Our customers load CNC lathes with a gantry whose ram enters the machine twice per part, once to unload and once to load.
We want a pneumatic swivel head with two grippers that does both in one visit.

1. One gripper points straight out from the ram's upright face, at the chuck; the other points along the ram. They exchange places at 360 degrees/s and stop softly.
2. Each carries 0.5 kg, centred up to 20 mm beyond its finger mounts.
3. Swivel torque is 2.7 N·m at 0.5 MPa, so that a blank catching the chuck doesn't push the head off its stop. Each end position trims by 4 degrees either way.
4. Customers keep their fingers, used in sets of three for round work: two M4 screws 11 mm apart and a 2 mm cross key, on a seat 8 x 20 mm. Each finger moves 4 mm and grips with at least 82 N, 20 mm above its seat, at 0.5 MPa.
5. The loading gripper presses the blank against the chuck's stop as it lets go: 10 mm of follow-up, at least 3 N. An oiled blank (friction 0.1) mustn't slip beforehand.
6. Apart from fingers and work, nothing that turns reaches beyond 105 mm from the turning axis. Mass: 3.6 kg at most.
7. The ram has a 40 mm wide tongue and four M6 screws, 52 mm across by 56 mm high.
8. Filtered air, 0.45 to 0.7 MPa, comes from three 5/2 valves. Hoses end in G1/8 for the swivel and M5 for the grippers. Pressure parts hold 0.75 MPa.
9. Customers add 4 mm round switches on the swivel and 6.1 x 4.3 mm slot switches on the grippers. The grippers' four leads, 3 mm thick, mustn't hang outside.
10. Coolant mist and chips; 0 to 60 °C.
11. 300 a year, at a making cost of 950 euros. We are a machine shop with lathes and three-axis mills; product tooling may cost 6,000 euros in all.

---

**What the turning load amounts to**

A 0.5 kg part sits about 73 mm from the swivel axis. Two of them give 2 × 0.5 × 0.073² = 0.0053 kg·m²; I allow 0.0073 with head and grippers. At 360 degrees/s (6.28 rad/s) that is 0.14 J. With only one part on board and the axis at 45 degrees, gravity turns the head with 0.5 × 9.81 × 0.707 × 0.073 = 0.25 N·m. So torque is set by the catching blank, and the ends of the swing by energy.

**Exchanging two directions in one move**

1. *The swivel axis lies at 45 degrees, midway between the two directions.* Half a turn then swaps the grippers exactly. An axis square to both grippers would need only a quarter turn, but it sends one gripper to a third direction. It also sweeps the loading gripper's far corner at √(100.5² + 37²) = 107 mm, over the limit. On the 45 degree axis the farthest point sweeps 92 mm.

2. *The head is a roof-shaped aluminium block, 45 high.* The gripper axes cross on the swivel axis, and the seats lie 39.5 from the crossing. The grippers' feet stay 5.9 above the table's face, and a 13.7 wide ridge remains for the 11 mm counterbores of the head screws.

**Torque in a flat body**

3. *Two rack pistons drive one pinion from opposite sides.* Each 21 mm piston gives 0.5 × 346 = 173 N. On a 9 mm pitch radius the pair gives 3.1 N·m, or 2.7 after an assumed 12 % friction. A single rack would need a 29.7 mm bore and a body about 9 mm higher. While they turn it, two opposed racks load the pinion with a pure couple; at a stop, one pushes on the other through it, and the bearings share 485 N at 0.7 MPa. A servo drive would break the cost aim.

4. *Module 1, 18 teeth.* The root circle, 15.5, stays above the 15 mm journals, so a hob runs straight through. Half a turn takes 28.3 mm of rack. At 0.7 MPa a tooth carries 242 N over at least 13.3 mm: 242 / (13.3 × 0.308) = 59 MPa, modest for 42CrMo4 and for cold-drawn 303. The racks are stainless because a magnetic steel would short the switch magnet inside them.

5. *The body's height is a stack:* 8 for the lower bearing's seat, 21 for the bore, 3.5 of wall, 7.5 for the upper bearing's seat, 40 in all. The 6802 and 6002 bearings stand 32.5 apart between centres. The retainer stands 0.25 clear of the body, so it clamps the upper outer ring; the lower bearing floats.

**Stopping without a knock**

6. *Screws set the position, absorbers take the energy.* Each rack ends on an M10 x 1 screw; one turn moves the head 6.4 degrees. A steel striker meets an absorber for about the last 10 degrees and uses 7 of its 8 mm. At 0.7 MPa the drive adds 3.8 × 0.175 = 0.67 J, so the absorber takes 0.81 J, a mean of 116 N. Absorbers outside the body can be changed and set without opening a pressure space.

**Air from one end**

7. *Both G1/8 ports sit in one cap.* Each feeds the near end of its own bore and, through a gallery, the far end of the other. The galleries are part of the body's extruded section, which saves two 105 mm deep drillings. They cross in the end cap, where one way dives under the other. One gasket shape serves both caps.

**Gripping on three fingers**

8. *A 32 mm piston pulls a three-lobed wedge, and inclined T-slots move three jaws together.* Closing force is 0.5 × π/4 × (32² − 10²) = 363 N. At 34 degrees that gives 363 / 3 / tan 34° = 179 N per jaw before friction; with fingers 20 mm high about half may be lost. A 45 degree wedge starts at 121 N and, with the same loss, ends near 60 N. The piston moves 6.3 mm, of which 0.4 takes up play.

9. *Jaws slide directly in hard-anodised T-slots.* Rolling guides would cut friction but cost too much on six jaws.

**Following the blank into the chuck**

10. *A sprung star plate, not a fourth cylinder,* since there are only three valves. It floats on three shoulder screws and travels 12 mm. Three springs of 0.4 wire, 14 coils and 0.082 N/mm give 4.1 N when out and 7.0 N when in. The jaws hold 3 × 82 × 0.1 = 24.6 N along an oiled blank, against 4.9 N of weight plus 7.0 N of push. The guide lands are only 1.5 long, so the plate can tilt onto a blank without jamming.

**Leads inside, hoses outside**

11. *Four 3 mm leads need a 7.24 mm circle; the pinion shaft is bored 7.4.* They run on through the bracket. That leaves no room for rotary air feeds, which would also cost more. For half a turn, looped hoses to the M5 ports do.

12. *The bracket is one piece.* Its cheeks leave a 40 mm channel for the ram's tongue, and no joint lies between ram and slope.

**How each piece is made at 300 a year**

A die-casting tool would exceed the tooling budget, so two extrusion dies are the main product tooling. Aluminium keeps the mass down.

- Rotary body and gripper bodies: 6063 extrusions with switch grooves in the section; machined, honed, hard-anodised.
- Bracket, head, absorber bar: 6061, milled and anodised. The head's seats are cut on an angle plate, as the mills have three axes.
- Port cap and end cap: 6061, milled and painted. Gaskets: cut from nitrile sheet.
- Table, bearing retainer, gripper pistons, rear caps: turned 6061.
- Racks: turned 303, teeth cut. Pinion shaft: turned, hobbed, hardened at the teeth, ground at the journals.
- Jaws and wedges: 16MnCr5, milled or turned, case-hardened and ground.
- Striker (milled) and stop screws (turned): C45, hardened where they strike.
- Covers and pusher lugs (304), pusher plate (6061): laser-cut, then drilled. Springs: coiled.
- Bought: bearings, absorbers, O-rings, wear rings, magnets, circlips, key, lock nut, plugs, dowels, screws, nuts, sealing washers and check valves.

**Order of assembly**

1. Slide in each rack without its leading seal, push it out at the far end, fit that seal and draw it back. No seal crosses the pinion's window.
2. Pin the racks at mid-stroke through the timing holes. Fit pinion, upper bearing and retainer.
3. Press on the lower bearing by its inner ring. Draw the pins; fit key, table and lock nut.
4. Fit gaskets, caps, plugs and stop screws. Dowel and screw the body to the bracket.
5. Fit the absorbers to their bar, and the bar to the body at 5 N·m.
6. Screw striker to head, and head to table.
7. In each gripper, hold the wedge 2.7 high, slide in the jaws and press the wedge home. Fit piston, rear cap, circlip and cover.
8. Mount the grippers, the second with its pusher. Set stops and absorbers, and test for leaks.

For service, a gripper comes off with three screws, and its piston comes out from the foot after one circlip and one screw.

**Check against the brief**

1. Exchange: met, half a turn. 360 degrees/s: reached in about 0.02 s by calculation; to be tested with throttles. Soft stop: to be tested; the absorber is bought for at least 1 J a stroke, against 0.81 J.
2. Payload: met at rest by calculation, with twice the needed hold at 0.5 MPa and 1.9 times at 0.45 MPa, if the 82 N is reached. Hold during the swing: to be tested.
3. Torque: not shown; 2.7 N·m is reached only if friction stays below 13 %, which must be measured, and more needs a wider bore. Trim: met; 4 degrees needs 0.63 mm of rack and 1.36 mm is free. The absorbers must be reset with it.
4. Finger mount: met, M4 at 11 mm and a 2 mm slot on 8 x 20 mm. 4 mm travel: met, except on the loading gripper with 8 mm wide fingers that, when open, stand less than 13.3 mm from its axis at the height of the star plate; if they reach as far in as the seat there, their corners foul it even when open. 82 N: not shown; half lost leaves about 90 N, so the force must be measured, and a shortfall needs a wider piston.
5. Follow-up force: met, 4.1 N at the weakest point against 3 N. Follow-up travel: 12 mm over bare jaws, but missed with finger feet that cover the whole seat and are thicker than 2 mm, as the plate's middle lands on their inner ends. The plate must be slimmed there and give up most of its tilt, in closer guides, to pass between fingers closed to 4 mm from the axis: neighbours leave 8 × (sin 60° − cos 60°) = 2.9 mm, and at its full 8 degrees the plate's middle, 14 mm above the guide lands, leans 14 × tan 8° = 2.0 mm aside. That also ends the fouling under 4; the plate's strength, guides that don't jam without the tilt, and an inner stop other than the jaws are still to be designed.
6. Swing: met as drawn, 92 mm against 105; not shown for the hoses and fittings that turn along, whose loops must be laid out within it. Mass: estimated 3.2 kg, to be weighed.
7. Ram: screws met, 52 x 56 mm; channel and tongue are both 40 mm, so the buyer must still give the tongue's tolerance.
8. Valves and ports: met, G1/8 and M5, with one valve for the swivel and one per gripper. 0.75 MPa: met by calculation, with about 5 MPa in the bodies' walls and 19 MPa in the grippers' rear caps, against at least 160 at yield; leak test to be done.
9. Switches: met, with grooves 4.4 round and 6.4 x 4.4. Leads: met from the head's ridge onward, with 0.16 mm to spare in the shaft, which they must pass without plugs; missed between gripper and ridge, where a short length stays in the open. A sheet cover on the ridge must enclose it. Still to be worked out are where the leads leave their grooves, which the head's seats close at the foot, and the cover's room beside the star plate, whose nearest guide screw sinks 12 mm as the plate goes in.
10. Temperature: met by seals and magnets, which bear 80 °C against 60; absorbers and check valves must be ordered for 0 to 60 °C. Mist and chips: to be tested; the bearings are sealed, but the jaw slots have no wipers and need them if jaws stick.
11. Cost: not costed, neither the 950 euros nor the 6,000 for tooling; parts, outside work, assembly, dies and fixtures must be priced. Extruded bodies, plain jaw guides, the sprung pusher and outside hoses serve it.

One weakness I don't accept: if air fails, the head alone holds neither grip nor swivel, and a part can drop. So four pilot-operated check valves with hand vents come in the box, and the instructions forbid running without them. One goes into each gripper's closing hose, piloted from its opening hose, and one into each swivel hose, piloted from the other. They stay on the ram and don't turn; even at 50 g each, counted with the head, they make 3.4 kg. Before service each is vented by hand. They add cost, and how long they hold is to be tested. A hose that bursts between valve and head still lets go. That hazard stays open: protection at the ports themselves must be worked out before release.

The model below still lacks the slimmer star plate with its closer guides, the ridge cover, the two shorter screws and the protection at the ports, and it can't be released until it has them all.

Trade-offs I accept:
- The absorber bar's screws enter the body by only 6 mm, because the bores lie beneath.
- Only 0.8 mm of shaft remains under the keyseat, the price of the lead passage.
I don't accept that the tips of two gripper screws stand about 1 mm into the head's lead hole, where they can chafe the leads. Both screws must become 3 mm shorter.

design.py (build123d, millimetres) builds the pieces and their assembly, and ends with product, the parts list, where each made piece names the folder of its shop programs. Its other words: bodies: what moves as one, the first standing still; joins: how the copies of a body hold; joints: a tree, each at 0 in the pose drawn; flexible: thin and springy; stops: copies that meet at the end of a range; loops: pins that close a linkage; couples: gears, screws, belts and cables; followers: pushed along until they touch; springs: their two ends; order: each copy with the way it comes from, and how far; show: about six seconds of the product at work; stands: false if it is held, hung or bolted down; mounted: what a wall, door or bench holds; along: threaded on before the wire is fixed; part_of: the larger machine; yearly: how many are made in a year; spec: the ratings, loads, sizes and flows of such a product; drives: what moves each axis; tools: tool points with their payload; tolerances: datums, sizes and fits that matter, by piece. Part 1 of 2:

FILE: design.py
"""Twin-gripper swivel head for a lathe loader: a rack-and-pinion air table on a 45 degree bracket swaps two three-jaw grippers."""
import math

from build123d import *


# ---- Threads and screws (ISO 261, ISO 273, ISO 4762) ----
PITCH = {2.5: 0.45, 3: 0.5, 4: 0.7, 5: 0.8, 6: 1, 10: 1.5}
CLEAR = {2.5: 2.7, 4: 4.5, 5: 5.5, 6: 6.6}
CBORE = {4: 8, 5: 9, 6: 11}
CAP_HEAD = {4: (7, 3), 5: (8.5, 4), 6: (10, 5)}  # head diameter, key
FINE = 1  # pitch of M10 x 1 and M15 x 1
EDGE, LEAD = 0.3, 0.5  # broken edge, lead-in
DOWEL, DOWEL_L, DOWEL_IN, DOWEL_FIT, DOWEL_SLIP = 4, 10, 6, 0.02, 0.1  # tight in one piece, slipping in the other
HARD_COAT, COAT_ROOM = 25, 0.035  # hard anodising in microns; bores and guides are cut so much wider, and have their drawn size once coated

# ---- Swivel: x runs down the slope, z along the swivel axis, from the bracket's face ----
TILT, SWING, POSE = 45, 180, 27
COS = math.cos(math.radians(TILT))
BODY_L, BODY_W, BODY_H, MID = 105, 70, 40, -1.5  # MID: middle of body and bracket
BODY_X0, BODY_X1 = MID - BODY_L / 2, MID + BODY_L / 2

# Bracket
LEG, SLOPE_L, CHEEK, WEB, APEX_FLAT = 80, 109, 15, 17, 1
APEX = LEG * COS
WINDOW_D, WINDOW_Z = 16, -20.5
SIDE_M, SIDE_X, SIDE_Z, SIDE_THREAD, SIDE_DRILL = 10, 32.5, -9.7, 15, 18
MOUNT_M, MOUNT_Y, MOUNT_LOW, MOUNT_THREAD, MOUNT_DRILL = 6, 26, 10, 9, 10.5  # to the loader's ram, whose tongue enters the channel between the cheeks
MOUNT_HIGH = 66
WIRE_D, FOOT_DOWEL_X = 12, 28
FOOT_M, FOOT_X, FOOT_SINK, FOOT_SCREW_L = 6, 44.5, 8.5, 40  # body to bracket

# Rotary body
BORE_D, BORE_Y, BORE_Z = 21, 16, 18.5
GALLERY_D, GALLERY_Y, GALLERY_Z = 3, 20.5, 4.4
TIMING_D, TIMING_X, TIMING_DEPTH = 2.5, 9.5, 4  # two pins of the assembly jig hold the racks at mid-stroke through these holes
SWITCH_D, SWITCH_IN, SWITCH_Z = 4.4, 1.2, (11.7, 26)  # grooves for 4 mm round switches
FLUTE_DEPTH, FLUTES = 1.5, ((15.7, 21.3), (30.5, 37.5))
STRIP_W, STRIP_DEPTH = 25, 0.5
TOP_M, TOP_X, TOP_Y, TOP_THREAD, TOP_DRILL = 6, 42.5, 18.5, 7.5, 9.1
PIN_R, PIN_DEPTH = 39, 4.5
CAVITY_D, CAVITY_Z = 24.5, 8

# Caps and gasket: z runs outward from the body's end, y up
CAP_T, CAP_M, CAP_SINK, CAP_SCREW_L, CAP_THREAD, CAP_DRILL = 11, 5, 5, 16, 11.5, 13
CAP_TOP, CAP_LOW = (12, 34.5), (26.5, 5.8)
CAP_SCREWS = [(side * x, y) for x, y in (CAP_TOP, CAP_LOW) for side in (-1, 1)]
NOTCH_DEPTH, CAP_EDGE = 4, 0.6
GASKET_T, GASKET_SEAT, GASKET_PLAY = 2, 1.6, 0.6  # sheet to DIN 7715 P1, squeezed a fifth; it spreads into the play at its edge
GASKET_RING, GASKET_BAND = 13.8, 6  # radius round each bore, width over each air way
PORT_X, PORT_Y, PORT_D, PORT_CORE, PORT_PITCH, PORT_THREAD, PORT_DRILL = 24.5, 33, 9.73, 8.8, 0.907, 7, 8.4  # G1/8 air port, ISO 16030
PORT_WAY, GALLERY_WAY = ((PORT_X, PORT_Y), (20, 25)), ((GALLERY_Y, 11), (GALLERY_Y, GALLERY_Z))
AIR_W, AIR_DEPTH = 2, 2.2  # air grooves
CROSS_Y, CROSS_ANGLE, CROSS_REACH = 9, 32, 10.5  # in the end cap each gallery crosses over to the other bore
RELIEF_X, RELIEF_REACH = 14.5, 3.5  # in the port cap a blind cross of grooves gives the gasket room there
DIVE_D, DIVE_ANGLE, DIVE_SPAN, DIVE_SPOT_D, DIVE_SPOT = 2, 40, 5.5, 2.5, 6.5  # one way dives under the other through two spot-faced holes that meet in a V
PLUG_M, PLUG_Y, PLUG_Z, PLUG_THREAD, PLUG_DRILL = 5, 35, 5.5, 3.7, 4.9
CROSS_HOLE, CROSS_HOLE_Z = 1.5, 4.2  # from the plug's hole to the foot of the port, below a fitting's thread
PLUG_AF, PLUG_H, PLUG_L, PLUG_SLOT = 7, 2.5, 2.5, 1
STOP_M, STOP_Y, STOP_L, STOP_KEY, STOP_SOCKET, STOP_TIP_D, STOP_TIP_L = 10, 14.5, 43, 5, 5, 8, 3
SEAL_WASHER_D, SEAL_WASHER_T = 18, 1.5
STOP_NUT_AF, STOP_NUT_H, STOP_NUT_FLANGE, STOP_NUT_RIM = 14, 9, 17.5, 1.5

# Racks and pinion
MODULE, TEETH, PRESSURE, BACKLASH = 1, 18, 20, 0.06
PITCH_R = MODULE * TEETH / 2
FEED = math.radians(PITCH_R)  # rack travel for one degree
RACK_D, RACK_L, RACK_FLAT, RACK_GAPS = 20.8, 71, 48, 15
RACK_LINE = BORE_Y - PITCH_R
WEAR_X, WEAR_W, WEAR_RING_W, WEAR_ID, WEAR_OD, WEAR_GAP = 25.5, 3.5, 3.4, 18, 20.96, 1
RACK_SEAL_X, RACK_SEAL_D, RACK_SEAL_BORE, SEAL_W, SEAL_CORD = 31.3, 17.45, 17.5, 2.7, 2  # the pistons' O-rings are of 60 Shore A and squeezed 11 %, for low drag
MAGNET, MAGNET_FLOOR, GLUE_GAP = 5, 4.9, 0.1  # a cube with its poles along the rack, which is non-magnetic: 6 mT in the switch grooves
JOURNAL_D, JOURNAL_FIT, SEAT_FIT, HUB_D, COLLAR_D = 15, 0.005, 0.01, 14.98, 17.5  # journals k5, seats H7: the upper outer ring is clamped, the lower one floats
HOLLOW_D = 7.4  # passes the leads of the grippers' four switches, up to 3 across, side by side
LOW_OD, LOW_W, LOW_RING, LOW_Z = 24, 5, 17.9, 2  # bearing 6802, sealed; two plain rings
TOP_OD, TOP_W, TOP_RING, TOP_Z = 32, 9, 20.4, 32.5  # bearing 6002, sealed; two plain rings
SHAFT_Z0, TEETH_Z0, TEETH_Z1, RELIEF_Z0, RELIEF_Z1, SHAFT_Z1, RELIEF_D = 1.5, 10, 27, 52, 53.8, 59.5, 13.6
COLLAR_Z0, HUB_Z0 = LOW_Z + LOW_W, TOP_Z + TOP_W
KEY_W, KEY_L, KEY_Z, KEY_DEPTH, KEYWAY_TO = 5, 12, 41.6, 3, 9.8  # DIN 6885 form AB, tight (P9) in shaft and hub; KEY_Z: its round end
LOCKNUT_D, LOCKNUT_H, LOCKNUT_SLOT = 25, 5, (4, 2)  # KM2, tightened to 15 N m

# Bearing retainer and table
RING_D, RING_TOP, RING_HOLE, RING_PLAY = 67, 46.5, 28.5, 0.05
RING_GAP = 0.25  # the retainer stands this clear of the body, so that its screws clamp the bearing's outer ring
RING_Z = BODY_H + RING_GAP
RING_T, RING_RECESS = RING_TOP - RING_Z, HUB_Z0 - RING_Z
RING_M, RING_R, RING_SINK, RING_SCREW_L, RING_THREAD, RING_DRILL = 4, 24, 4.1, 8, 7, 8.2  # tightened crosswise to 1.2 N m
TABLE_D, TABLE_Z0, TABLE_Z1 = 65, 48, 57
TABLE_BOSS, TABLE_NOSE, TABLE_NOSE_H = 27, 19, 0.5  # the nose bears on the bearing's inner ring alone
TABLE_M, TABLE_R, TABLE_HOLES, TABLE_PILOT, TABLE_SINK = 6, 24, 8, 32, 3.2
TABLE_PIN_R, TABLE_PIN_ANGLE = 23, 22.5
TICKS, TICK_L, TICK_TOOL, TICK_DEPTH = 72, 3, 1, 0.25  # scale and index lines are round-bottomed
INDEX_TOOL, INDEX_DEPTH = 1.5, 0.15
INDEX_R = RING_D / 2 + INDEX_TOOL / 2 - INDEX_DEPTH

# Absorber bar and absorbers
BAR_L, BAR_W, BAR_H, BAR_SINK, BAR_SCREW_L = 103, 15, 15, 7, 14  # its screws are tightened to 5 N m and no more: their threads over the bores are short
BAR_X = MID - TOP_X
SHOCK_M, SHOCK_Y, SHOCK_X, SHOCK_THREAD, SHOCK_L, SHOCK_TAIL_D, SHOCK_SLOT = 10, 43, -25, 41, 47, 8.5, 1.5
SHOCK_STROKE, SHOCK_ROD, SHOCK_GLAND_D, SHOCK_GLAND_T, SHOCK_CAP_D, SHOCK_CAP_L = 8, 3, 8, 1.5, 9.5, 7.5
SHOCK_NUT_AF, SHOCK_NUT_H, SHOCK_FILLER = 15, 3.5, (3.5, 2.5)

# Head: z from the table's face
HEAD_L, HEAD_W, HEAD_H, HEAD_FLAT = 100, 69, 45, 67
CROSS_Z, SEAT = -4, 39.5  # where the gripper axes cross the swivel axis, and their seats' distance from there
HEAD_SINK, HEAD_SCREW_L = 18, 35
SPIGOT_PLAY, SPIGOT_H, NUT_ROOM_D, NUT_ROOM_H = 0.04, 3, 26.5, 3.5
SEAT_THREAD, SEAT_DRILL, SEAT_SPIGOT_H = 13.5, 15, 1.2

# Striker: x as on the head, y up from the table's face, z outward
STRIKER_W, STRIKER_Y0, STRIKER_Y1, STRIKER_T, STRIKER_R = 30, -11.5, 25, 13.5, 4.5
STRIKER_M, STRIKER_X, STRIKER_ROWS, STRIKER_SINK, STRIKER_SCREW_L = 4, 8, (7, 19.7), 5, 16
STRIKER_HOLES = [(side * STRIKER_X, y) for y in STRIKER_ROWS for side in (-1, 1)]
STRIKER_SEAT, STRIKER_PLAY, STRIKER_THREAD, STRIKER_DRILL = 0.5, 0.15, 9, 10.5

# ---- Gripper: z from its foot, x toward the head's ridge; jaws open ----
GRIP_D, GRIP_H, GRIP_CHAMFER = 52, 41, 2
JAW_ANGLES, BOLT_ANGLES = (60, 180, 300), (0, 120, 240)
BOLT_M, BOLT_R, POCKET_W, POCKET_Z, BOLT_L, LUG_BOLT_L = 4, 22, 8, 31, 40, 45
GROOVE_W, GROOVE_H, GROOVE_MOUTH, GROOVE_R, GROOVE_SPREAD = 6.4, 4.4, 5, 20, 21.5  # T-slots for 6.1 x 4.3 cylinder switches, which lock under the lips
GROOVE_ANGLES = [a + side * GROOVE_SPREAD for a in BOLT_ANGLES[:2] for side in (-1, 1)]
AIR_M, AIR_SPOT_D, AIR_SPOT, AIR_THREAD, AIR_DRILL, AIR_D, AIR_END_R = 5, 10, 0.7, 4.6, 6, 2, 13.5
OPEN_PORT, CLOSE_PORT = (260, 8), (220, 24.5)  # angle, height
OPEN_DROP = 0.8  # the opening port's air hole lies this much lower, clear of the piston's seal
RISER_D, RISER_R, RISER_Z = 2.5, 14.5, 26.5
GRIP_PIN, GRIP_PIN_L, GRIP_PIN_IN, GRIP_PIN_ANGLE = 3, 8, 5, 180
CYL_D, CEILING, REAR_D, REAR_Z = 32, 21.4, 34, 6.8
REGISTER_D = 35  # wider than the rear cap's O-ring, which passes it and the circlip groove untouched
CLIP_D, CLIP_Z, CLIP_T, CLIP_GROOVE, CLIP_W, CLIP_GAP = 37, 1.4, 1.5, 1.6, 3.4, 7  # DIN 472
CLIP_TOP = CLIP_Z + CLIP_GROOVE
SEAL_LEAD, SEAL_LEAD_ANGLE, SEAL_LEAD_R = 0.4, 20, 1  # O-ring lead-in of cap seat and cylinder, ISO 3601-2: width a side, angle, blend into the bore
SEAL_LEAD_L = SEAL_LEAD / math.tan(math.radians(SEAL_LEAD_ANGLE))
ROD_BORE, ROD_D, ROD_SEAL_D, ROD_SEAL_Z, THIN_SEAL_W, THIN_CORD = 10, 9.95, 12.5, 22.4, 2, 1.5
CHAMBER_Z, CHAMBER = 27.3, (10.4, 10.8, 2.7, 3)  # width, reach, corner and blend of its lobes
COVER_D, COVER_T, COVER_PLAY = 27, 1.5, 0.25  # play a side
COVER_M, COVER_R, COVER_HEAD, COVER_SCREW_L, COVER_THREAD, COVER_DRILL = 2.5, 10.3, 4.7, 5, 4.3, 5.2

# Jaws
JAW_W, JAW_IN, JAW_OUT, JAW_FOOT, JAW_TOP, JAW_PLAY, JAW_STROKE = 8, 8, 28, 30.5, 44, 0.05, 4
FLANGE_W, FLANGE_TOP, FLANGE_PLAY, SUMP_W, SUMP_DEPTH = 14.2, 36, 0.4, 7, 0.6
FINGER_M, FINGER_PITCH, FINGER_THREAD, FINGER_DRILL, FINGER_SLOT, FINGER_SLOT_DEPTH = 4, 11, 8, 9.2, 2, 2  # finger mount of 32 mm three-jaw grippers
JAW_MID = (JAW_IN + JAW_OUT) / 2
NOSE_L, NOSE_GAP = 1.5, 2  # a groove in the jaw's inner end passes over the cover's edge
COVER_NOTCH_R = JAW_IN + NOSE_L - JAW_STROKE - COVER_PLAY

# Wedge drive
WEDGE_ANGLE, RAMP_R = 34, 12.5  # to the axis; where the jaw's inclined end meets its foot
NECK_T, TEE_T, NECK_W, TEE_W, TONGUE_R = 2.2, 2, 3, 6, 6
RAMP_PLAY, LIP_GAP, TEE_PLAY = 0.06, 0.15, 0.6
OVERRUN = 0.4  # the piston opens so much further to take up this play, and the jaws get their whole stroke
LOBES, LOBE_Z, WEDGE_TOP, ROD_SEAT = (10, 10.4, 2.5, 3.2), 33.5, 38.8, 4
ROD_M, ROD_SCREW_L, ROD_HEAD, ROD_HEAD_SUNK, ROD_THREAD, ROD_DRILL = 5, 10, 11.2, 0.1, 8, 10
TAN = math.tan(math.radians(WEDGE_ANGLE))
STROKE = JAW_STROKE / TAN
SHOULDER = FLANGE_TOP - JAW_PLAY
PISTON_D, PISTON_H, PISTON_LAND, PISTON_SEAL_D, PISTON_SEAL_BORE = 31.9, 8, 5, 28.45, 28.5
PISTON_Z = CEILING - OVERRUN - PISTON_H
RING_MAGNET_D, RING_MAGNET_BORE, RING_MAGNET_T = 30, 22, 2.5
PISTON_BOSS = RING_MAGNET_BORE - 2 * GLUE_GAP
REAR_T, REAR_PLAY, REAR_SEAL_D, REAR_BOSS = 3.8, 0.06, 31.6, 16
REAR_SEAL_Z = 1  # the ring bears between the lead-in and the opening port's air hole
REAR_Z0 = CLIP_Z + CLIP_T
REAR_H = PISTON_Z - STROKE - REAR_Z0

# Pusher: the plate floats on three shoulder screws, and tilts up to 8 degrees to lie flat on a blank
GUIDE_D, GUIDE_M, GUIDE_R, GUIDE_L, GUIDE_HOLE, GUIDE_KNURL = 4, 3, 32, 25, 4.8, (30, 0.3, 3.2)  # knurl: flutes, their width and length
LUG_T, LUG_W, LUG_BOSS, LUG_BLEND = 4, 7.8, 10, 3.5
LUG_CUP_D, LUG_LAND = 7, 1.5  # the spring's seat leaves a guide too short to jam
ARM_W, ARM_R, PLATE_T, PLATE_HOLE = 12, 37, 5, 4
PLATE_Z = POCKET_Z + GUIDE_L
PUSH = PLATE_Z - JAW_TOP
SPRING_OD, SPRING_WIRE, SPRING_COILS, SPRING_FREE = 6.5, 0.4, 14, 40  # together 4 to 7 N: the jaws hold twice this push and an oiled blank's weight
SPRING_Z = POCKET_Z + LUG_LAND
SPRING_L = PLATE_Z - SPRING_Z

DOWN = (Align.CENTER, Align.CENTER, Align.MAX)
UP = (Align.CENTER, Align.CENTER, Align.MIN)
OUTWARD = (Align.MIN, Align.CENTER)

# Faces that features stand on
REAR_FACE = Plane((MID, 0, -APEX), x_dir=(-COS, 0, COS), z_dir=(-COS, 0, -COS))  # of the bracket: x up from its corner
BODY_ENDS = [Plane((BODY_X0, 0, 0), x_dir=(0, -1, 0), z_dir=(-1, 0, 0)), Plane((BODY_X1, 0, 0), x_dir=(0, 1, 0), z_dir=(1, 0, 0))]
SEATS = [Plane((side * SEAT * COS, 0, CROSS_Z + SEAT * COS), x_dir=(-side * COS, 0, COS), z_dir=(side * COS, 0, COS)) for side in (-1, 1)]
STRIKER_FACE = Plane.XZ.offset(HEAD_W / 2 - STRIKER_SEAT)
RAMP = Pos(RAMP_R, 0, JAW_FOOT) * Rot(0, 90 - WEDGE_ANGLE, 0)  # the jaw's inclined end, z into the jaw


def polar(r, angle):
    return r * math.cos(math.radians(angle)), r * math.sin(math.radians(angle))


def sink(d, depth, lead=0):
    """A hole down from each current location, with a chamfered mouth."""
    Cylinder(d / 2, depth, align=DOWN, mode=Mode.SUBTRACT)
    if lead:
        Cone(d / 2, d / 2 + lead, lead, align=DOWN, mode=Mode.SUBTRACT)


def tapped(m, thread, drill, lead=0):
    """A blind coarse thread and its core hole."""
    sink(m - PITCH[m], drill)
    sink(m, thread, lead)


def counterbored(m, depth, through, lead=0):
    sink(CLEAR[m], through)
    sink(CBORE[m], depth, lead)


def turned(outline, axis=Axis.Z, blends=()):
    """Revolves an outline of (radius, place along the axis) into the current part; blends: (corner, radius)."""
    with BuildSketch(Plane.XZ) as half:
        Polygon(*(outline if axis == Axis.Z else [(x, r) for r, x in outline]), align=None)
        for corner, radius in blends:
            fillet(half.vertices().sort_by_distance(corner)[0], radius)
    revolve(half.sketch, axis)


def air_way(points, width=AIR_W):
    """A band through the points."""
    with BuildSketch() as way:
        for a, b in zip(points, points[1:]):
            SlotCenterPoint(((a[0] + b[0]) / 2, (a[1] + b[1]) / 2), b, width)
    return way.sketch


def hexagon(across):
    with BuildSketch() as outline:
        RegularPolygon(across / 2, 6, major_radius=False)
    return outline.sketch


# ---- Bracket and rotary cylinder ----
def make_bracket():
    half, foot = SLOPE_L / 2, APEX - APEX_FLAT / 2
    with BuildPart() as bracket:
        with BuildSketch(Plane.XZ):
            Polygon((MID - half, 0), (MID - half, half - APEX), (MID - APEX_FLAT / 2, -foot), (MID + APEX_FLAT / 2, -foot), (MID + half, half - APEX), (MID + half, 0), align=None)
        extrude(amount=BODY_W / 2, both=True)
        with Locations((MID, 0, -WEB)):
            Box(SLOPE_L, BODY_W - 2 * CHEEK, APEX, align=DOWN, mode=Mode.SUBTRACT)
        for side in (-1, 1):
            with Locations(Location((MID, side * BODY_W / 2, WINDOW_Z), (-side * 90, 0, 0))):
                sink(WINDOW_D, BODY_W / 2, LEAD)
            with Locations(*[Location((MID + x, side * BODY_W / 2, SIDE_Z), (-side * 90, 0, 0)) for x in (-SIDE_X, SIDE_X)]):
                tapped(SIDE_M, SIDE_THREAD, SIDE_DRILL, EDGE)
        with Locations(REAR_FACE), Locations(*[(up, y) for up in (MOUNT_LOW, MOUNT_HIGH) for y in (-MOUNT_Y, MOUNT_Y)]):
            tapped(MOUNT_M, MOUNT_THREAD, MOUNT_DRILL)
        with Locations((MID - FOOT_X, 0), (MID + FOOT_X, 0)):
            sink(FOOT_M, WEB)
        with Locations((-FOOT_DOWEL_X, 0), (FOOT_DOWEL_X, 0)):
            sink(DOWEL - DOWEL_FIT, DOWEL_IN, EDGE)
        sink(WIRE_D, WEB, LEAD)
    return bracket.part


def body_section():
    """The extruded section of the rotary body."""
    with BuildSketch() as section:
        Rectangle(BODY_W, BODY_H, align=(Align.CENTER, Align.MIN))
        with Locations((0, BODY_H)):
            Rectangle(STRIP_W, 2 * STRIP_DEPTH, mode=Mode.SUBTRACT)
        for side in (-1, 1):
            with Locations(*[(side * (BODY_W / 2 - SWITCH_IN), z) for z in SWITCH_Z]):
                Circle(SWITCH_D / 2, mode=Mode.SUBTRACT)
            for low, high in FLUTES:
                with Locations((side * BODY_W / 2, (low + high) / 2)):
                    Rectangle(2 * FLUTE_DEPTH, high - low, mode=Mode.SUBTRACT)
            with Locations((side * GALLERY_Y, GALLERY_Z)):
                Circle(GALLERY_D / 2, mode=Mode.SUBTRACT)
    return section.sketch


RING_SCREWS = [polar(RING_R, 45 + 90 * k) for k in range(4)]
TOP_HOLES = [(MID + x, y) for x in (-TOP_X, TOP_X) for y in (-TOP_Y, TOP_Y)]
TIMING_HOLES = [(TIMING_X, -BORE_Y), (-TIMING_X, BORE_Y)]


def make_rotary_body():
    with BuildPart() as body:
        extrude(BODY_ENDS[1] * body_section(), amount=BODY_L, dir=(-1, 0, 0))
        for end in BODY_ENDS:
            with Locations(end):
                with Locations((-BORE_Y, BORE_Z), (BORE_Y, BORE_Z)):
                    sink(BORE_D, BODY_L / 2, LEAD)
                with Locations(*CAP_SCREWS):
                    tapped(CAP_M, CAP_THREAD, CAP_DRILL)
        with Locations((0, 0, BODY_H)):
            sink(TOP_OD + SEAT_FIT, BODY_H - TOP_Z, EDGE)
            sink(CAVITY_D, BODY_H - CAVITY_Z)
            with Locations(*RING_SCREWS):
                tapped(RING_M, RING_THREAD, RING_DRILL)
            with Locations(*TOP_HOLES):
                tapped(TOP_M, TOP_THREAD, TOP_DRILL, EDGE)
            with Locations((MID - FOOT_X, 0), (MID + FOOT_X, 0)):
                counterbored(FOOT_M, FOOT_SINK, BODY_H)
            with Locations(polar(PIN_R, 45)):
                sink(DOWEL, PIN_DEPTH)
        with Locations(*[Location((x, 0, 0), (180, 0, 0)) for x in (-FOOT_DOWEL_X, FOOT_DOWEL_X)]):
            sink(DOWEL + DOWEL_SLIP, PIN_DEPTH, EDGE)
        with Locations(Rot(180, 0, 0)):
            sink(LOW_OD + SEAT_FIT, CAVITY_Z, LEAD)
        with Locations(*[(x, y, BORE_Z) for x, y in TIMING_HOLES]):
            sink(TIMING_D, BORE_Z)
    return body.part


def mirrored(points, side):
    return [(side * x, y) for x, y in points]


def crossing(along):
    """A point of the diving air way, so far past the middle of the end cap."""
    x, y = polar(along, CROSS_ANGLE)
    return -x, CROSS_Y + y


GALLERY, BEND = (GALLERY_Y, GALLERY_Z), crossing((GALLERY_Z - CROSS_Y) / math.sin(math.radians(CROSS_ANGLE)))
CROSS_WAY, RELIEF_WAY = (GALLERY, BEND, crossing(CROSS_REACH)), ((RELIEF_X, GALLERY_Z), BEND, crossing(RELIEF_REACH))
PORT_CAP_WAYS = [mirrored(way, side) for way in (PORT_WAY, GALLERY_WAY, RELIEF_WAY) for side in (-1, 1)]
END_CAP_WAYS = [mirrored(CROSS_WAY, -1), [GALLERY, BEND, crossing(-DIVE_SPAN)], [crossing(DIVE_SPAN), crossing(CROSS_REACH)],
                *[mirrored(PORT_WAY, side) for side in (-1, 1)]]  # the last two are blind here, and give the gasket room
DIVE_RUN, DIVE_DROP = polar(1, DIVE_ANGLE)
DIVE_MEET = Vector(0, CROSS_Y, GASKET_SEAT + AIR_DEPTH - LEAD + DIVE_SPAN * DIVE_DROP / DIVE_RUN)
DIVE_L = DIVE_MEET.Z / DIVE_DROP  # from the cap's inner face to where the holes meet
DIVE_DEPTH = DIVE_L + DIVE_D / 2
DIVES = [Plane(DIVE_MEET - down * DIVE_L, z_dir=-down) for down in (Vector(*polar(side * DIVE_RUN, -CROSS_ANGLE), DIVE_DROP) for side in (-1, 1))]


def gasket_outline(grow=0):
    """A narrow ring round each bore and a band over each air way; the cap seats on the body all round it."""
    with BuildSketch() as outline:
        with Locations((-BORE_Y, BORE_Z), (BORE_Y, BORE_Z)):
            Circle(GASKET_RING + grow)
        with Locations((0, CROSS_Y)):
            Rectangle(2 * BORE_Y, GASKET_BAND)
        for way in (PORT_WAY, GALLERY_WAY, CROSS_WAY):
            for side in (-1, 1):
                add(air_way(mirrored(way, side), GASKET_BAND + 2 * grow))
    return outline.sketch


GASKET_HOLES = [(side * x, y, d) for x, y, d in ((BORE_Y, BORE_Z, BORE_D + 2 * LEAD), (*GALLERY, GALLERY_D)) for side in (-1, 1)]


def make_cap_gasket():
    with BuildPart() as gasket:
        extrude(gasket_outline(), amount=GASKET_T, dir=(0, 0, 1))
        for x, y, d in GASKET_HOLES:
            with Locations((x, y, GASKET_T)):
                sink(d, GASKET_T)
    return gasket.part


def cap_blank(ways):
    """What both caps share: outline, gasket recess, air grooves and screw holes."""
    with BuildPart() as cap:
        Box(BODY_W, BODY_H, CAP_T, align=(Align.CENTER, Align.MIN, Align.MIN))
        chamfer(cap.edges().group_by(Axis.Z)[-1], CAP_EDGE)
        with BuildSketch():
            with Locations(*[(side * BODY_W / 2, z) for z in SWITCH_Z for side in (-1, 1)]):
                SlotOverall(2 * NOTCH_DEPTH, SWITCH_D)
        extrude(amount=CAP_T, mode=Mode.SUBTRACT)
        extrude(gasket_outline(GASKET_PLAY), amount=GASKET_SEAT, dir=(0, 0, 1), mode=Mode.SUBTRACT)
        for way in ways:
            extrude(air_way(way), amount=GASKET_SEAT + AIR_DEPTH, dir=(0, 0, 1), mode=Mode.SUBTRACT)
        with Locations(*[(x, y, CAP_T) for x, y in CAP_SCREWS]):
            counterbored(CAP_M, CAP_SINK, CAP_T)
    return cap.part


def make_end_cap():
    with BuildPart() as cap:
        add(cap_blank(END_CAP_WAYS))
        with Locations(*DIVES):
            sink(DIVE_SPOT_D, DIVE_SPOT)
            sink(DIVE_D, DIVE_DEPTH)
            with Locations((0, 0, -DIVE_DEPTH)):  # the drill's point
                Cone(0, DIVE_D / 2, 0.3 * DIVE_D, align=DOWN, mode=Mode.SUBTRACT)
    return cap.part


PLUG_SEATS = [Location((side * BODY_W / 2, PLUG_Y, PLUG_Z), (0, side * 90, 0)) for side in (-1, 1)]
CROSS_HOLE_DEPTH = BODY_W / 2 - PORT_X


def make_port_cap():
    with BuildPart() as cap:
        add(cap_blank(PORT_CAP_WAYS))
        with Locations((-PORT_X, PORT_Y, CAP_T), (PORT_X, PORT_Y, CAP_T)):
            sink(PORT_D, PORT_THREAD, EDGE)
            sink(PORT_CORE, PORT_DRILL)
        with Locations((-STOP_Y, BORE_Z, CAP_T), (STOP_Y, BORE_Z, CAP_T)):
            sink(STOP_M, CAP_T)
        with Locations(*PLUG_SEATS):
            tapped(PLUG_M, PLUG_THREAD, PLUG_DRILL)
        with Locations(*[Pos(0, 0, CROSS_HOLE_Z - PLUG_Z) * seat for seat in PLUG_SEATS]):
            sink(CROSS_HOLE, CROSS_HOLE_DEPTH)
    return cap.part


def rack_outline():
    r, end = RACK_D / 2, RACK_L / 2
    half = [(r, WEAR_X), (WEAR_ID / 2, WEAR_X), (WEAR_ID / 2, WEAR_X + WEAR_W), (r, WEAR_X + WEAR_W),
            (r, RACK_SEAL_X), (RACK_SEAL_D / 2, RACK_SEAL_X), (RACK_SEAL_D / 2, RACK_SEAL_X + SEAL_W), (r, RACK_SEAL_X + SEAL_W),
            (r, end - LEAD), (r - LEAD, end), (0, end)]
    return [(a, -x) for a, x in reversed(half)] + half


def make_rack_piston():
    slant, gap = math.tan(math.radians(PRESSURE)), (math.pi * MODULE / 2 + BACKLASH) / 2
    root, tip = gap - 1.25 * MODULE * slant, gap + MODULE * slant
    with BuildPart() as rack:
        turned(rack_outline(), Axis.X)
        with BuildSketch():
            with Locations((0, RACK_LINE + MODULE)):
                Rectangle(RACK_FLAT, RACK_D, align=(Align.CENTER, Align.MIN))
            with Locations((0, RACK_LINE)), GridLocations(math.pi * MODULE, 0, RACK_GAPS, 1):
                Polygon((-root, -1.25 * MODULE), (root, -1.25 * MODULE), (tip, MODULE), (-tip, MODULE), align=None)
        extrude(amount=RACK_D, both=True, mode=Mode.SUBTRACT)
        with BuildSketch(Plane.XZ.offset(MAGNET_FLOOR)):
            SlotCenterToCenter(MAGNET + GLUE_GAP, MAGNET + GLUE_GAP)
        extrude(amount=RACK_D, mode=Mode.SUBTRACT)
        with Locations(Location((TIMING_X, 0, -RACK_D / 2), (180, 0, 0))):
            sink(TIMING_D, TIMING_DEPTH)
    return rack.part


def tooth_gap():
    """One gap of the involute pinion, about the x axis."""
    base, root, tip = PITCH_R * math.cos(math.radians(PRESSURE)), PITCH_R - 1.25 * MODULE, PITCH_R + 1.1 * MODULE
    involute = lambda r: math.sqrt((r / base) ** 2 - 1) - math.acos(base / r)
    half = lambda r: math.degrees((math.pi * MODULE / 2 + BACKLASH) / (2 * PITCH_R) + involute(r) - involute(PITCH_R))
    flank = [polar(r, half(r)) for r in (base, (base + PITCH_R) / 2, PITCH_R, (PITCH_R + tip) / 2, tip)]
    with BuildSketch() as gap:
        with BuildLine():
            Polyline((root, 0), polar(root, half(base)), flank[0])
            Spline(*flank)
            Line(flank[-1], (tip, 0))
            mirror(about=Plane.XZ)
        make_face()
    return gap.sketch


def shaft_outline(stock=0):
    """The turned blank; stock is left on the faces that are ground."""
    hollow, journal, hub, collar, tip, relief = HOLLOW_D / 2, (JOURNAL_D + JOURNAL_FIT) / 2 + stock, HUB_D / 2 + stock, COLLAR_D / 2, PITCH_R + MODULE, RELIEF_D / 2
    return [(hollow, SHAFT_Z0 + LEAD), (hollow + LEAD, SHAFT_Z0), (journal - LEAD, SHAFT_Z0), (journal, SHAFT_Z0 + LEAD), (journal, COLLAR_Z0), (collar, COLLAR_Z0), (collar, TEETH_Z0),
            (tip - LEAD, TEETH_Z0), (tip, TEETH_Z0 + LEAD), (tip, TEETH_Z1 - LEAD), (tip - LEAD, TEETH_Z1), (collar, TEETH_Z1), (collar, TOP_Z),
            (journal, TOP_Z), (journal, HUB_Z0), (hub, HUB_Z0), (hub, RELIEF_Z0), (relief, RELIEF_Z0), (relief, RELIEF_Z1),
            (JOURNAL_D / 2, RELIEF_Z1), (JOURNAL_D / 2, SHAFT_Z1 - LEAD), (JOURNAL_D / 2 - LEAD, SHAFT_Z1), (hollow, SHAFT_Z1)]


KEY_SEAT = Plane((JOURNAL_D / 2 - KEY_DEPTH, 0, KEY_Z), x_dir=(0, 0, 1), z_dir=(1, 0, 0))  # x up the shaft, from the key's round end


def make_pinion_shaft():
    with BuildPart() as shaft:
        turned(shaft_outline())
        with BuildSketch(Plane.XY.offset(COLLAR_Z0)):
            with PolarLocations(0, TEETH, 180 / TEETH):
                add(tooth_gap())
        extrude(amount=TOP_Z - COLLAR_Z0, mode=Mode.SUBTRACT)
        with BuildSketch(KEY_SEAT):  # it runs out through the thread
            SlotCenterPoint((KEY_L + KEY_W / 2, 0), (KEY_W / 2, 0), KEY_W)
        extrude(amount=KEY_W, mode=Mode.SUBTRACT)
    return shaft.part


def make_bearing_retainer():
    r, pilot = RING_D / 2, TOP_OD / 2 + RING_PLAY
    with BuildPart() as ring:
        turned([(pilot + EDGE, 0), (r - EDGE, 0), (r, EDGE), (r, RING_T - EDGE), (r - EDGE, RING_T), (RING_HOLE / 2, RING_T), (RING_HOLE / 2, RING_RECESS), (pilot, RING_RECESS), (pilot, EDGE)])
        with Locations(*[(x, y, RING_T) for x, y in RING_SCREWS]):
            counterbored(RING_M, RING_SINK, RING_T)
        with Locations((0, -INDEX_R, RING_T), (0, INDEX_R, RING_T)):  # index lines
            sink(INDEX_TOOL, RING_T)
    return ring.part


TICK_R = TABLE_D / 2 + TICK_TOOL / 2 - TICK_DEPTH
TABLE_PIN = polar(TABLE_PIN_R, TABLE_PIN_ANGLE)
TABLE_HUB = [(TABLE_NOSE / 2, HUB_Z0), (TABLE_NOSE / 2, HUB_Z0 + TABLE_NOSE_H), (TABLE_BOSS / 2, HUB_Z0 + TABLE_NOSE_H), (TABLE_BOSS / 2, TABLE_Z0)]


def make_table():
    r, bore, pilot, foot, floor = TABLE_D / 2, JOURNAL_D / 2, TABLE_PILOT / 2, HUB_Z0, TABLE_Z1 - TABLE_SINK
    with BuildPart() as table:
        turned([(bore + EDGE, foot), *TABLE_HUB, (r, TABLE_Z0), (r, TABLE_Z1 - EDGE), (r - EDGE, TABLE_Z1),
                (pilot + LEAD, TABLE_Z1), (pilot, TABLE_Z1 - LEAD), (pilot, floor), (bore, floor), (bore, foot + EDGE)])
        with Locations((0, 0, TABLE_Z1)):
            with PolarLocations(TABLE_R, TABLE_HOLES):
                sink(TABLE_M, TABLE_Z1 - TABLE_Z0)
            with Locations(TABLE_PIN):
                sink(DOWEL - DOWEL_FIT, DOWEL_IN, EDGE)
            Box(KEYWAY_TO, KEY_W, TABLE_Z1 - foot, align=(*OUTWARD, Align.MAX), mode=Mode.SUBTRACT)
        with Locations((0, 0, TABLE_Z0)), PolarLocations(TICK_R, TICKS):
            Cylinder(TICK_TOOL / 2, TICK_L, align=UP, mode=Mode.SUBTRACT)
    return table.part


def make_stop_screw():
    """Its tip is at z = 0."""
    r, tip = STOP_M / 2, STOP_TIP_D / 2
    with BuildPart() as screw:
        turned([(0, 0), (tip - EDGE, 0), (tip, EDGE), (tip, STOP_TIP_L), (r, STOP_TIP_L + r - tip), (r, STOP_L - 2 * EDGE), (r - 2 * EDGE, STOP_L), (0, STOP_L)])
        with Locations((0, 0, STOP_L)):
            sink(STOP_KEY, STOP_SOCKET + 1)
        extrude(Plane.XY.offset(STOP_L) * hexagon(STOP_KEY), amount=-STOP_SOCKET, mode=Mode.SUBTRACT)
    return screw.part


def make_absorber_bar():
    with BuildPart() as bar:
        Box(BAR_W, BAR_L, BAR_H, align=UP)
        with Locations((0, -TOP_Y, BAR_H), (0, TOP_Y, BAR_H)):
            counterbored(TOP_M, BAR_SINK, BAR_H, EDGE)
        with Locations(*[Location((BAR_W / 2, y, BAR_H / 2), (0, 90, 0)) for y in (-SHOCK_Y, SHOCK_Y)]):
            sink(SHOCK_M, BAR_W)
    return bar.part


# ---- Head ----
def head_outline():
    with BuildSketch() as outline:
        with BuildLine():
            for side in (-1, 1):
                ThreePointArc((side * HEAD_FLAT / 2, -HEAD_W / 2), (side * HEAD_L / 2, 0), (side * HEAD_FLAT / 2, HEAD_W / 2))
                Line((-HEAD_FLAT / 2, side * HEAD_W / 2), (HEAD_FLAT / 2, side * HEAD_W / 2))
        make_face()
    return outline.sketch


def striker_outline(grow=0):
    with BuildSketch() as outline:
        with Locations((0, STRIKER_Y0)):
            Rectangle(STRIKER_W + 2 * grow, STRIKER_Y1 - STRIKER_Y0 + grow, align=(Align.CENTER, Align.MIN))
        fillet(outline.vertices().group_by(Axis.Y)[-1], STRIKER_R + grow)
    return outline.sketch


BOLTS = [polar(BOLT_R, a) for a in BOLT_ANGLES]
GRIP_PIN_AT = polar(BOLT_R, GRIP_PIN_ANGLE)


def make_head():
    spigot, seat_spigot = (TABLE_PILOT - SPIGOT_PLAY) / 2, (REGISTER_D - SPIGOT_PLAY) / 2
    with BuildPart() as head:
        extrude(head_outline(), amount=HEAD_H, dir=(0, 0, 1))
        for seat in SEATS:
            split(bisect_by=seat, keep=Keep.BOTTOM)
        turned([(0, 0), (0, -SPIGOT_H), (spigot - EDGE, -SPIGOT_H), (spigot, EDGE - SPIGOT_H), (spigot, 0)])
        with Locations(*SEATS):
            Cylinder(seat_spigot, SEAT_SPIGOT_H, align=UP)
            with Locations(*BOLTS):
                tapped(BOLT_M, SEAT_THREAD, SEAT_DRILL)
            with Locations(GRIP_PIN_AT):
                sink(GRIP_PIN - DOWEL_FIT, GRIP_PIN_IN, EDGE)
        with Locations((0, 0, HEAD_H)):
            sink(CBORE[TABLE_M], HEAD_H, EDGE)  # way for switch wires; the tips of two gripper screws end in its wall
            with Locations((0, -TABLE_R), (0, TABLE_R)):
                counterbored(TABLE_M, HEAD_SINK, HEAD_H, EDGE)
        with Locations(Location((0, 0, -SPIGOT_H), (180, 0, 0))):
            sink(NUT_ROOM_D, SPIGOT_H + NUT_ROOM_H)
        with Locations(Location((*TABLE_PIN, 0), (180, 0, 0))):
            sink(DOWEL + DOWEL_SLIP, PIN_DEPTH, EDGE)
        extrude(STRIKER_FACE * striker_outline(STRIKER_PLAY), amount=STRIKER_SEAT, mode=Mode.SUBTRACT)
        with Locations(STRIKER_FACE), Locations(*STRIKER_HOLES):
            tapped(STRIKER_M, STRIKER_THREAD, STRIKER_DRILL)
    return head.part


def make_striker():
    with BuildPart() as striker:
        extrude(striker_outline(), amount=STRIKER_T)
        with Locations(*[(x, y, STRIKER_T) for x, y in STRIKER_HOLES]):
            counterbored(STRIKER_M, STRIKER_SINK, STRIKER_T, EDGE)
    return striker.part


# ---- Gripper ----
def gripper_section():
    """The extruded section, with four switch grooves."""
    with BuildSketch() as section:
        Circle(GRIP_D / 2)
        for angle in GROOVE_ANGLES:
            with Locations(Rot(0, 0, angle) * Pos(GROOVE_R, 0)):
                Rectangle(GROOVE_H, GROOVE_W, align=OUTWARD, mode=Mode.SUBTRACT)
                Rectangle(GRIP_D, GROOVE_MOUTH, align=OUTWARD, mode=Mode.SUBTRACT)
    return section.sketch


def three_lobes(width, reach, corner, blend):
    with BuildSketch() as star:
        with PolarLocations((reach - corner) / 2, 3, JAW_ANGLES[0]):
            RectangleRounded(reach + corner, width, corner)
        fillet([v for v in star.vertices() if Vector(v).length < 0.6 * width], blend)
    return star.sketch


def port_face(angle, z):
    return Plane((*polar(GRIP_D / 2 - AIR_SPOT, angle), z), x_dir=(0, 0, 1), z_dir=(*polar(1, angle), 0))


COVER_SCREWS = [polar(COVER_R, a) for a in BOLT_ANGLES]
COVER_Z = GRIP_H - COVER_T
NOSE_Z = COVER_Z + (COVER_T - NOSE_GAP) / 2


def make_gripper_body():
    r, register, rear, clip, cylinder, rod, seal = GRIP_D / 2, REGISTER_D / 2, REAR_D / 2, CLIP_D / 2, CYL_D / 2, ROD_BORE / 2, ROD_SEAL_D / 2
    cylinder_throat, rear_throat = (cylinder, REAR_Z + SEAL_LEAD_L), (rear, CLIP_TOP + SEAL_LEAD_L)  # where the lead-ins end
    with BuildPart() as body:
        turned([(register + EDGE, 0), (r - LEAD, 0), (r, LEAD), (r, GRIP_H - GRIP_CHAMFER), (r - GRIP_CHAMFER, GRIP_H), (COVER_D / 2, GRIP_H), (COVER_D / 2, COVER_Z),
                (rod, COVER_Z), (rod, ROD_SEAL_Z + THIN_SEAL_W), (seal, ROD_SEAL_Z + THIN_SEAL_W), (seal, ROD_SEAL_Z), (rod, ROD_SEAL_Z), (rod, CEILING),
                (cylinder, CEILING), cylinder_throat, (cylinder + SEAL_LEAD, REAR_Z), (rear, REAR_Z),
                rear_throat, (rear + SEAL_LEAD, CLIP_TOP), (clip, CLIP_TOP), (clip, CLIP_Z), (register, CLIP_Z), (register, EDGE)],
               blends=[(cylinder_throat, SEAL_LEAD_R), (rear_throat, SEAL_LEAD_R)])
        extrude(gripper_section(), amount=GRIP_H, mode=Mode.INTERSECT)
        extrude(Plane.XY.offset(CHAMBER_Z) * three_lobes(*CHAMBER), amount=GRIP_H, mode=Mode.SUBTRACT)
        with Locations((0, 0, JAW_FOOT)), PolarLocations(0, 3, JAW_ANGLES[0]):  # T-slots
            Box(GRIP_D, JAW_W, GRIP_H, align=(*OUTWARD, Align.MIN), mode=Mode.SUBTRACT)
            Box(GRIP_D, FLANGE_W, FLANGE_TOP - JAW_FOOT, align=(*OUTWARD, Align.MIN), mode=Mode.SUBTRACT)
            Box(GRIP_D, SUMP_W, SUMP_DEPTH, align=(*OUTWARD, Align.MAX), mode=Mode.SUBTRACT)
        with BuildSketch(Plane.XY.offset(POCKET_Z)):
            with PolarLocations(BOLT_R, 3):
                SlotCenterPoint((POCKET_W, 0), (0, 0), POCKET_W)
        extrude(amount=GRIP_H, mode=Mode.SUBTRACT)
        with Locations(*[(x, y, POCKET_Z) for x, y in BOLTS]):
            sink(CLEAR[BOLT_M], POCKET_Z)
        with Locations(*[(x, y, COVER_Z) for x, y in COVER_SCREWS]):
            tapped(COVER_M, COVER_THREAD, COVER_DRILL)
        with Locations(port_face(*OPEN_PORT), port_face(*CLOSE_PORT)):
            Cylinder(AIR_SPOT_D / 2, AIR_SPOT, align=UP, mode=Mode.SUBTRACT)
            tapped(AIR_M, AIR_THREAD, AIR_DRILL)
        with Locations(port_face(*OPEN_PORT).location * Pos(-OPEN_DROP, 0), port_face(*CLOSE_PORT)):
            sink(AIR_D, r - AIR_SPOT - AIR_END_R)
        with Locations((*polar(RISER_R, CLOSE_PORT[0]), RISER_Z)):
            sink(RISER_D, RISER_Z - CEILING)
        with Locations(Location((*GRIP_PIN_AT, 0), (180, 0, 0))):
            sink(GRIP_PIN + DOWEL_SLIP, GRIP_PIN_L - GRIP_PIN_IN + 1)
    return body.part


def make_jaw():
    foot, span = JAW_FOOT, 2 * JAW_TOP
    with BuildPart() as jaw:
        with Locations((TONGUE_R, 0, foot)):
            Box(JAW_OUT - TONGUE_R, FLANGE_W - FLANGE_PLAY, SHOULDER - foot, align=(*OUTWARD, Align.MIN))
        with Locations((JAW_IN, 0, foot)):
            Box(JAW_OUT - JAW_IN, JAW_W - JAW_PLAY, JAW_TOP - foot, align=(*OUTWARD, Align.MIN))
        chamfer(jaw.edges().group_by(Axis.Z)[-1], EDGE)
        with Locations((JAW_IN, 0, NOSE_Z)):
            Box(NOSE_L, JAW_W, NOSE_GAP, align=(*OUTWARD, Align.MIN), mode=Mode.SUBTRACT)
        with Locations(RAMP):  # the inclined T that the wedge holds
            with Locations((0, 0, -NECK_T - TEE_T)):
                Box(span, span, span, align=DOWN, mode=Mode.SUBTRACT)
            for width, depth in ((TEE_W, span), (NECK_W, NECK_T)):
                with Locations((0, -(width + FLANGE_W) / 2), (0, (width + FLANGE_W) / 2)):
                    Box(span, FLANGE_W, depth, align=DOWN, mode=Mode.SUBTRACT)
        with Locations((JAW_MID, 0, JAW_TOP)):
            Box(FINGER_SLOT, JAW_W, FINGER_SLOT_DEPTH, align=DOWN, mode=Mode.SUBTRACT)
            with GridLocations(FINGER_PITCH, 0, 2, 1):
                tapped(FINGER_M, FINGER_THREAD, FINGER_DRILL, EDGE)
    return jaw.part


ROD_Z = CEILING - OVERRUN - ROD_SEAT


def make_wedge():
    span = 2 * JAW_TOP
    with BuildPart() as wedge:
        extrude(Plane.XY.offset(LOBE_Z) * three_lobes(*LOBES), amount=WEDGE_TOP - LOBE_Z)
        with Locations(*[Rot(0, 0, a) * RAMP for a in JAW_ANGLES]):
            with Locations((0, 0, -LIP_GAP)):
                Box(span, LOBES[0] + 1, span, align=UP, mode=Mode.SUBTRACT)
            with Locations((0, 0, -NECK_T - TEE_T - RAMP_PLAY)):
                Box(span, NECK_W + TEE_PLAY, span, align=UP, mode=Mode.SUBTRACT)
                Box(span, TEE_W + TEE_PLAY, TEE_T + 2 * RAMP_PLAY, align=UP, mode=Mode.SUBTRACT)
        turned([(0, ROD_Z), (ROD_D / 2 - LEAD, ROD_Z), (ROD_D / 2, ROD_Z + LEAD), (ROD_D / 2, LOBE_Z), (0, LOBE_Z)])
        with Locations(Location((0, 0, ROD_Z), (180, 0, 0))):
            tapped(ROD_M, ROD_THREAD, ROD_DRILL)
    return wedge.part


PISTON_SEAL_Z = (PISTON_LAND - SEAL_W) / 2
SEAT_SEAL_Z = PISTON_H - (ROD_SEAT + THIN_SEAL_W) / 2  # this ring keeps the air from passing along the screw


def make_gripper_piston():
    r, seal, hole, head = PISTON_D / 2, PISTON_SEAL_D / 2, CLEAR[ROD_M] / 2, ROD_HEAD / 2 + ROD_HEAD_SUNK
    seat, groove = ROD_BORE / 2, ROD_SEAL_D / 2
    with BuildPart() as piston:
        turned([(head, 0), (r - EDGE, 0), (r, EDGE), (r, PISTON_SEAL_Z), (seal, PISTON_SEAL_Z), (seal, PISTON_SEAL_Z + SEAL_W), (r, PISTON_SEAL_Z + SEAL_W),
                (r, PISTON_LAND - EDGE), (r - EDGE, PISTON_LAND), (PISTON_BOSS / 2, PISTON_LAND), (PISTON_BOSS / 2, PISTON_H - EDGE), (PISTON_BOSS / 2 - EDGE, PISTON_H),
                (seat + EDGE, PISTON_H), (seat, PISTON_H - EDGE), (seat, SEAT_SEAL_Z + THIN_SEAL_W), (groove, SEAT_SEAL_Z + THIN_SEAL_W), (groove, SEAT_SEAL_Z), (seat, SEAT_SEAL_Z),
                (seat, PISTON_H - ROD_SEAT), (hole, PISTON_H - ROD_SEAT), (hole, head - hole)])
    return piston.part


def make_rear_cap():
    r, seal = (REAR_D - REAR_PLAY) / 2, REAR_SEAL_D / 2
    with BuildPart() as cap:
        turned([(0, 0), (r, 0), (r, REAR_SEAL_Z), (seal, REAR_SEAL_Z), (seal, REAR_SEAL_Z + THIN_SEAL_W), (r, REAR_SEAL_Z + THIN_SEAL_W),
                (r, REAR_T - EDGE), (r - EDGE, REAR_T), (REAR_BOSS / 2, REAR_T), (REAR_BOSS / 2, REAR_H), (0, REAR_H)])
    return cap.part


def cover_outline():
    with BuildSketch() as outline:
        Circle(COVER_D / 2 - COVER_PLAY)
        with PolarLocations(COVER_NOTCH_R, 3, JAW_ANGLES[0]):
            Rectangle(COVER_D, JAW_W + 2 * COVER_PLAY, align=OUTWARD, mode=Mode.SUBTRACT)
    return outline.sketch

def make_centre_cover():
    with BuildPart() as cover:
        extrude(cover_outline(), amount=COVER_T)
        with Locations(*[(x, y, COVER_T) for x, y in COVER_SCREWS]):
            sink(CLEAR[COVER_M], COVER_T, (COVER_HEAD - CLEAR[COVER_M]) / 2)
    return cover.part


# ---- Pusher ----
LUG_SPAN = GUIDE_R - BOLT_R


def lug_outline():
    with BuildSketch() as outline:
        SlotCenterPoint((LUG_SPAN / 2, 0), (0, 0), LUG_W)
        with Locations((LUG_SPAN, 0)):
            Circle(LUG_BOSS / 2)
        fillet(outline.vertices().filter_by_position(Axis.X, LUG_SPAN / 2, LUG_SPAN - 1), LUG_BLEND)
    return outline.sketch


def make_pusher_lug():
    with BuildPart() as lug:
        extrude(lug_outline(), amount=LUG_T)
        with Locations((0, 0, LUG_T)):
            sink(CLEAR[BOLT_M], LUG_T)
        with Locations((LUG_SPAN, 0, LUG_T)):
            sink(GUIDE_HOLE, LUG_T)
            sink(LUG_CUP_D, LUG_T - LUG_LAND)
    return lug.part


def plate_outline():
    with BuildSketch() as outline:
        with PolarLocations(0, 3):
            Rectangle(2 * ARM_R, ARM_W, align=OUTWARD)
        Circle(ARM_R, mode=Mode.INTERSECT)
    return outline.sketch


GUIDES = [polar(GUIDE_R, a) for a in BOLT_ANGLES]


def make_pusher_plate():
    with BuildPart() as plate:
        extrude(plate_outline(), amount=PLATE_T)
        with Locations((0, 0, PLATE_T)):
            sink(PLATE_HOLE, PLATE_T)
            with Locations(*GUIDES):
                sink(GUIDE_M, PLATE_T, LEAD)
    return plate.part


def make_pusher_spring():  # the room that the coils take
    return make_ring(SPRING_OD - 2 * SPRING_WIRE, SPRING_OD, SPRING_L)


# ---- Bought parts ----
def make_ring(bore, outside, height):
    with BuildPart() as ring:
        Cylinder(outside / 2, height, align=UP)
        if bore:
            Cylinder(bore / 2, height, align=UP, mode=Mode.SUBTRACT)
    return ring.part


def make_split_ring(bore, outside, height, gap):
    with BuildPart() as ring:
        add(make_ring(bore, outside, height))
        Box(outside, gap, height, align=(*OUTWARD, Align.MIN), mode=Mode.SUBTRACT)
    return ring.part


def make_o_ring(bore, cord):
    with BuildPart() as ring:
        Torus((bore + cord) / 2, cord / 2)
    return ring.part


def make_dowel(d, length):
    end = d / 10
    with BuildPart() as pin:
        turned([(0, 0), (d / 2 - end, 0), (d / 2, end), (d / 2, length - end), (d / 2 - end, length), (0, length)])
    return pin.part


def make_cap_screw(m, length):  # head without its knurl
    (head, key), end = CAP_HEAD[m], m / 10
    with BuildPart() as screw:
        turned([(0, -length), (m / 2 - end, -length), (m / 2, end - length), (m / 2, 0), (head / 2, 0), (head / 2, m - end), (head / 2 - end, m), (0, m)])
        extrude(Plane.XY.offset(m) * hexagon(key), amount=-0.55 * m, mode=Mode.SUBTRACT)
    return screw.part


def make_guide_screw():
    """A shoulder screw with a knurled head."""
    (head, key), (flutes, flute_w, flute_l), end = CAP_HEAD[GUIDE_D], GUIDE_KNURL, GUIDE_L + PLATE_T
    r, tip, rim = GUIDE_D / 2, GUIDE_M / 2, head / 2
    with BuildPart() as screw:
        turned([(0, -end), (tip - EDGE, -end), (tip, EDGE - end), (tip, -GUIDE_L), (r, -GUIDE_L), (r, 0), (rim, 0), (rim, GUIDE_D - EDGE), (rim - EDGE, GUIDE_D), (0, GUIDE_D)])
        extrude(Plane.XY.offset(GUIDE_D) * hexagon(key), amount=-0.55 * GUIDE_D, mode=Mode.SUBTRACT)
        with PolarLocations(rim, flutes):
            Box(flute_w, flute_w, flute_l, rotation=(0, 0, 45), align=UP, mode=Mode.SUBTRACT)
    return screw.part


def make_countersunk_screw(m, head, length, key=0):
    """With a hexagon socket of that key, or else a cross recess."""
    with BuildPart() as screw:
        turned([(0, -length), (0.4 * m, -length), (m / 2, m / 10 - length), (m / 2, (m - head) / 2), (head / 2, 0), (0, 0)])
        if key:
            extrude(hexagon(key), amount=-0.4 * m, mode=Mode.SUBTRACT)
        else:
            with BuildSketch():
                Rectangle(0.6 * head, m / 4)
                Rectangle(m / 4, 0.6 * head)
            extrude(amount=-0.3 * m, mode=Mode.SUBTRACT)
    return screw.part


def make_nut(m, across, height, flange=0, rim=0):
    with BuildPart() as nut:
        extrude(hexagon(across), amount=height)
        corner, bevel = across * 0.6, across * 0.06
        with BuildSketch(Plane.XZ):
            Polygon((across / 2, height), (corner, height - bevel), (corner, height), align=None)
        revolve(axis=Axis.Z, mode=Mode.SUBTRACT)
        if flange:
            turned([(0, 0), (flange / 2, 0), (flange / 2, rim), (across / 2 - EDGE, 2 * rim), (0, 2 * rim)])
        if m:
            Cylinder(m / 2, height, align=UP, mode=Mode.SUBTRACT)
    return nut.part


def make_port_plug():
    with BuildPart() as plug:
        add(make_nut(0, PLUG_AF, PLUG_H))
        Cylinder(PLUG_M / 2, PLUG_L, align=DOWN)
        with Locations((0, 0, PLUG_H)):
            Box(PLUG_SLOT, 2 * PLUG_AF, PLUG_SLOT, align=DOWN, mode=Mode.SUBTRACT)
    return plug.part


def make_shaft_nut():
    width, depth = LOCKNUT_SLOT
    with BuildPart() as nut:
        add(make_ring(JOURNAL_D, LOCKNUT_D, LOCKNUT_H))
        with PolarLocations(LOCKNUT_D / 2, 4):
            Box(2 * depth, width, LOCKNUT_H, align=UP, mode=Mode.SUBTRACT)
    return nut.part


def make_key():
    with BuildPart() as key:
        with BuildSketch():
            with Locations((KEY_W / 2, 0)):
                Circle(KEY_W / 2)
                Rectangle(KEY_L - KEY_W / 2, KEY_W, align=OUTWARD)
        extrude(amount=KEY_W)
    return key.part


def make_rack_magnet():
    with BuildPart() as magnet:
        Box(MAGNET, MAGNET, MAGNET, align=UP)
    return magnet.part


def make_absorber_body():
    """The front end of its thread is at z = 0."""
    r, tail = SHOCK_M / 2, SHOCK_TAIL_D / 2
    with BuildPart() as body:
        turned([(0, -SHOCK_L), (tail - EDGE, -SHOCK_L), (tail, EDGE - SHOCK_L), (tail, -SHOCK_THREAD), (r, LEAD - SHOCK_THREAD), (r, -LEAD), (r - LEAD, 0), (0, 0)])
        sink(SHOCK_ROD + JAW_PLAY, 3 * SHOCK_STROKE)
        with Locations((0, 0, -SHOCK_L)):
            Box(SHOCK_SLOT, SHOCK_M, SHOCK_SLOT, align=UP, mode=Mode.SUBTRACT)
            Cylinder(SHOCK_FILLER[0] / 2, SHOCK_FILLER[1], align=UP, mode=Mode.SUBTRACT)
    return body.part


SHOCK_CAP_Z = SHOCK_GLAND_T + SHOCK_STROKE


def make_absorber_cap():
    with BuildPart() as cap:
        Cylinder(SHOCK_CAP_D / 2, SHOCK_CAP_L, align=UP)
        fillet(cap.edges().sort_by(Axis.Z)[-1], 1)
        Cylinder(SHOCK_ROD / 2, SHOCK_CAP_L / 2, align=UP, mode=Mode.SUBTRACT)
    return cap.part


# ---- Places ----
SLOPE = Pos(LEG / 2 - MID * COS, 0, (BODY_X1 + CAP_T) * COS) * Rot(0, TILT, 0)
ROTOR = SLOPE * Rot(0, 0, POSE)
HEAD = ROTOR * Pos(0, 0, TABLE_Z1)
STRIKER = HEAD * STRIKER_FACE.location
GRIPPERS = [HEAD * seat.location for seat in SEATS]
PORT_END, FAR_END = (SLOPE * end.location for end in BODY_ENDS)
SIDES = (-1, 1)  # near, far
RACKS = [SLOPE * Pos(side * FEED * (SWING / 2 - POSE), side * BORE_Y, BORE_Z) * Rot(0, 0, 90 + side * 90) for side in SIDES]
STOP_TIP = BODY_X0 + RACK_L / 2 + FEED * SWING / 2  # of the stop screws, outward from the body's end
STOPS = [PORT_END * Pos(-side * STOP_Y, BORE_Z) for side in SIDES]
BAR = SLOPE * Pos(BAR_X, 0, BODY_H)
SHOCKS = [SLOPE * Pos(SHOCK_X, side * SHOCK_Y, BODY_H + BAR_H / 2) * Rot(0, 90, 0) for side in SIDES]
PUSHER = GRIPPERS[1]
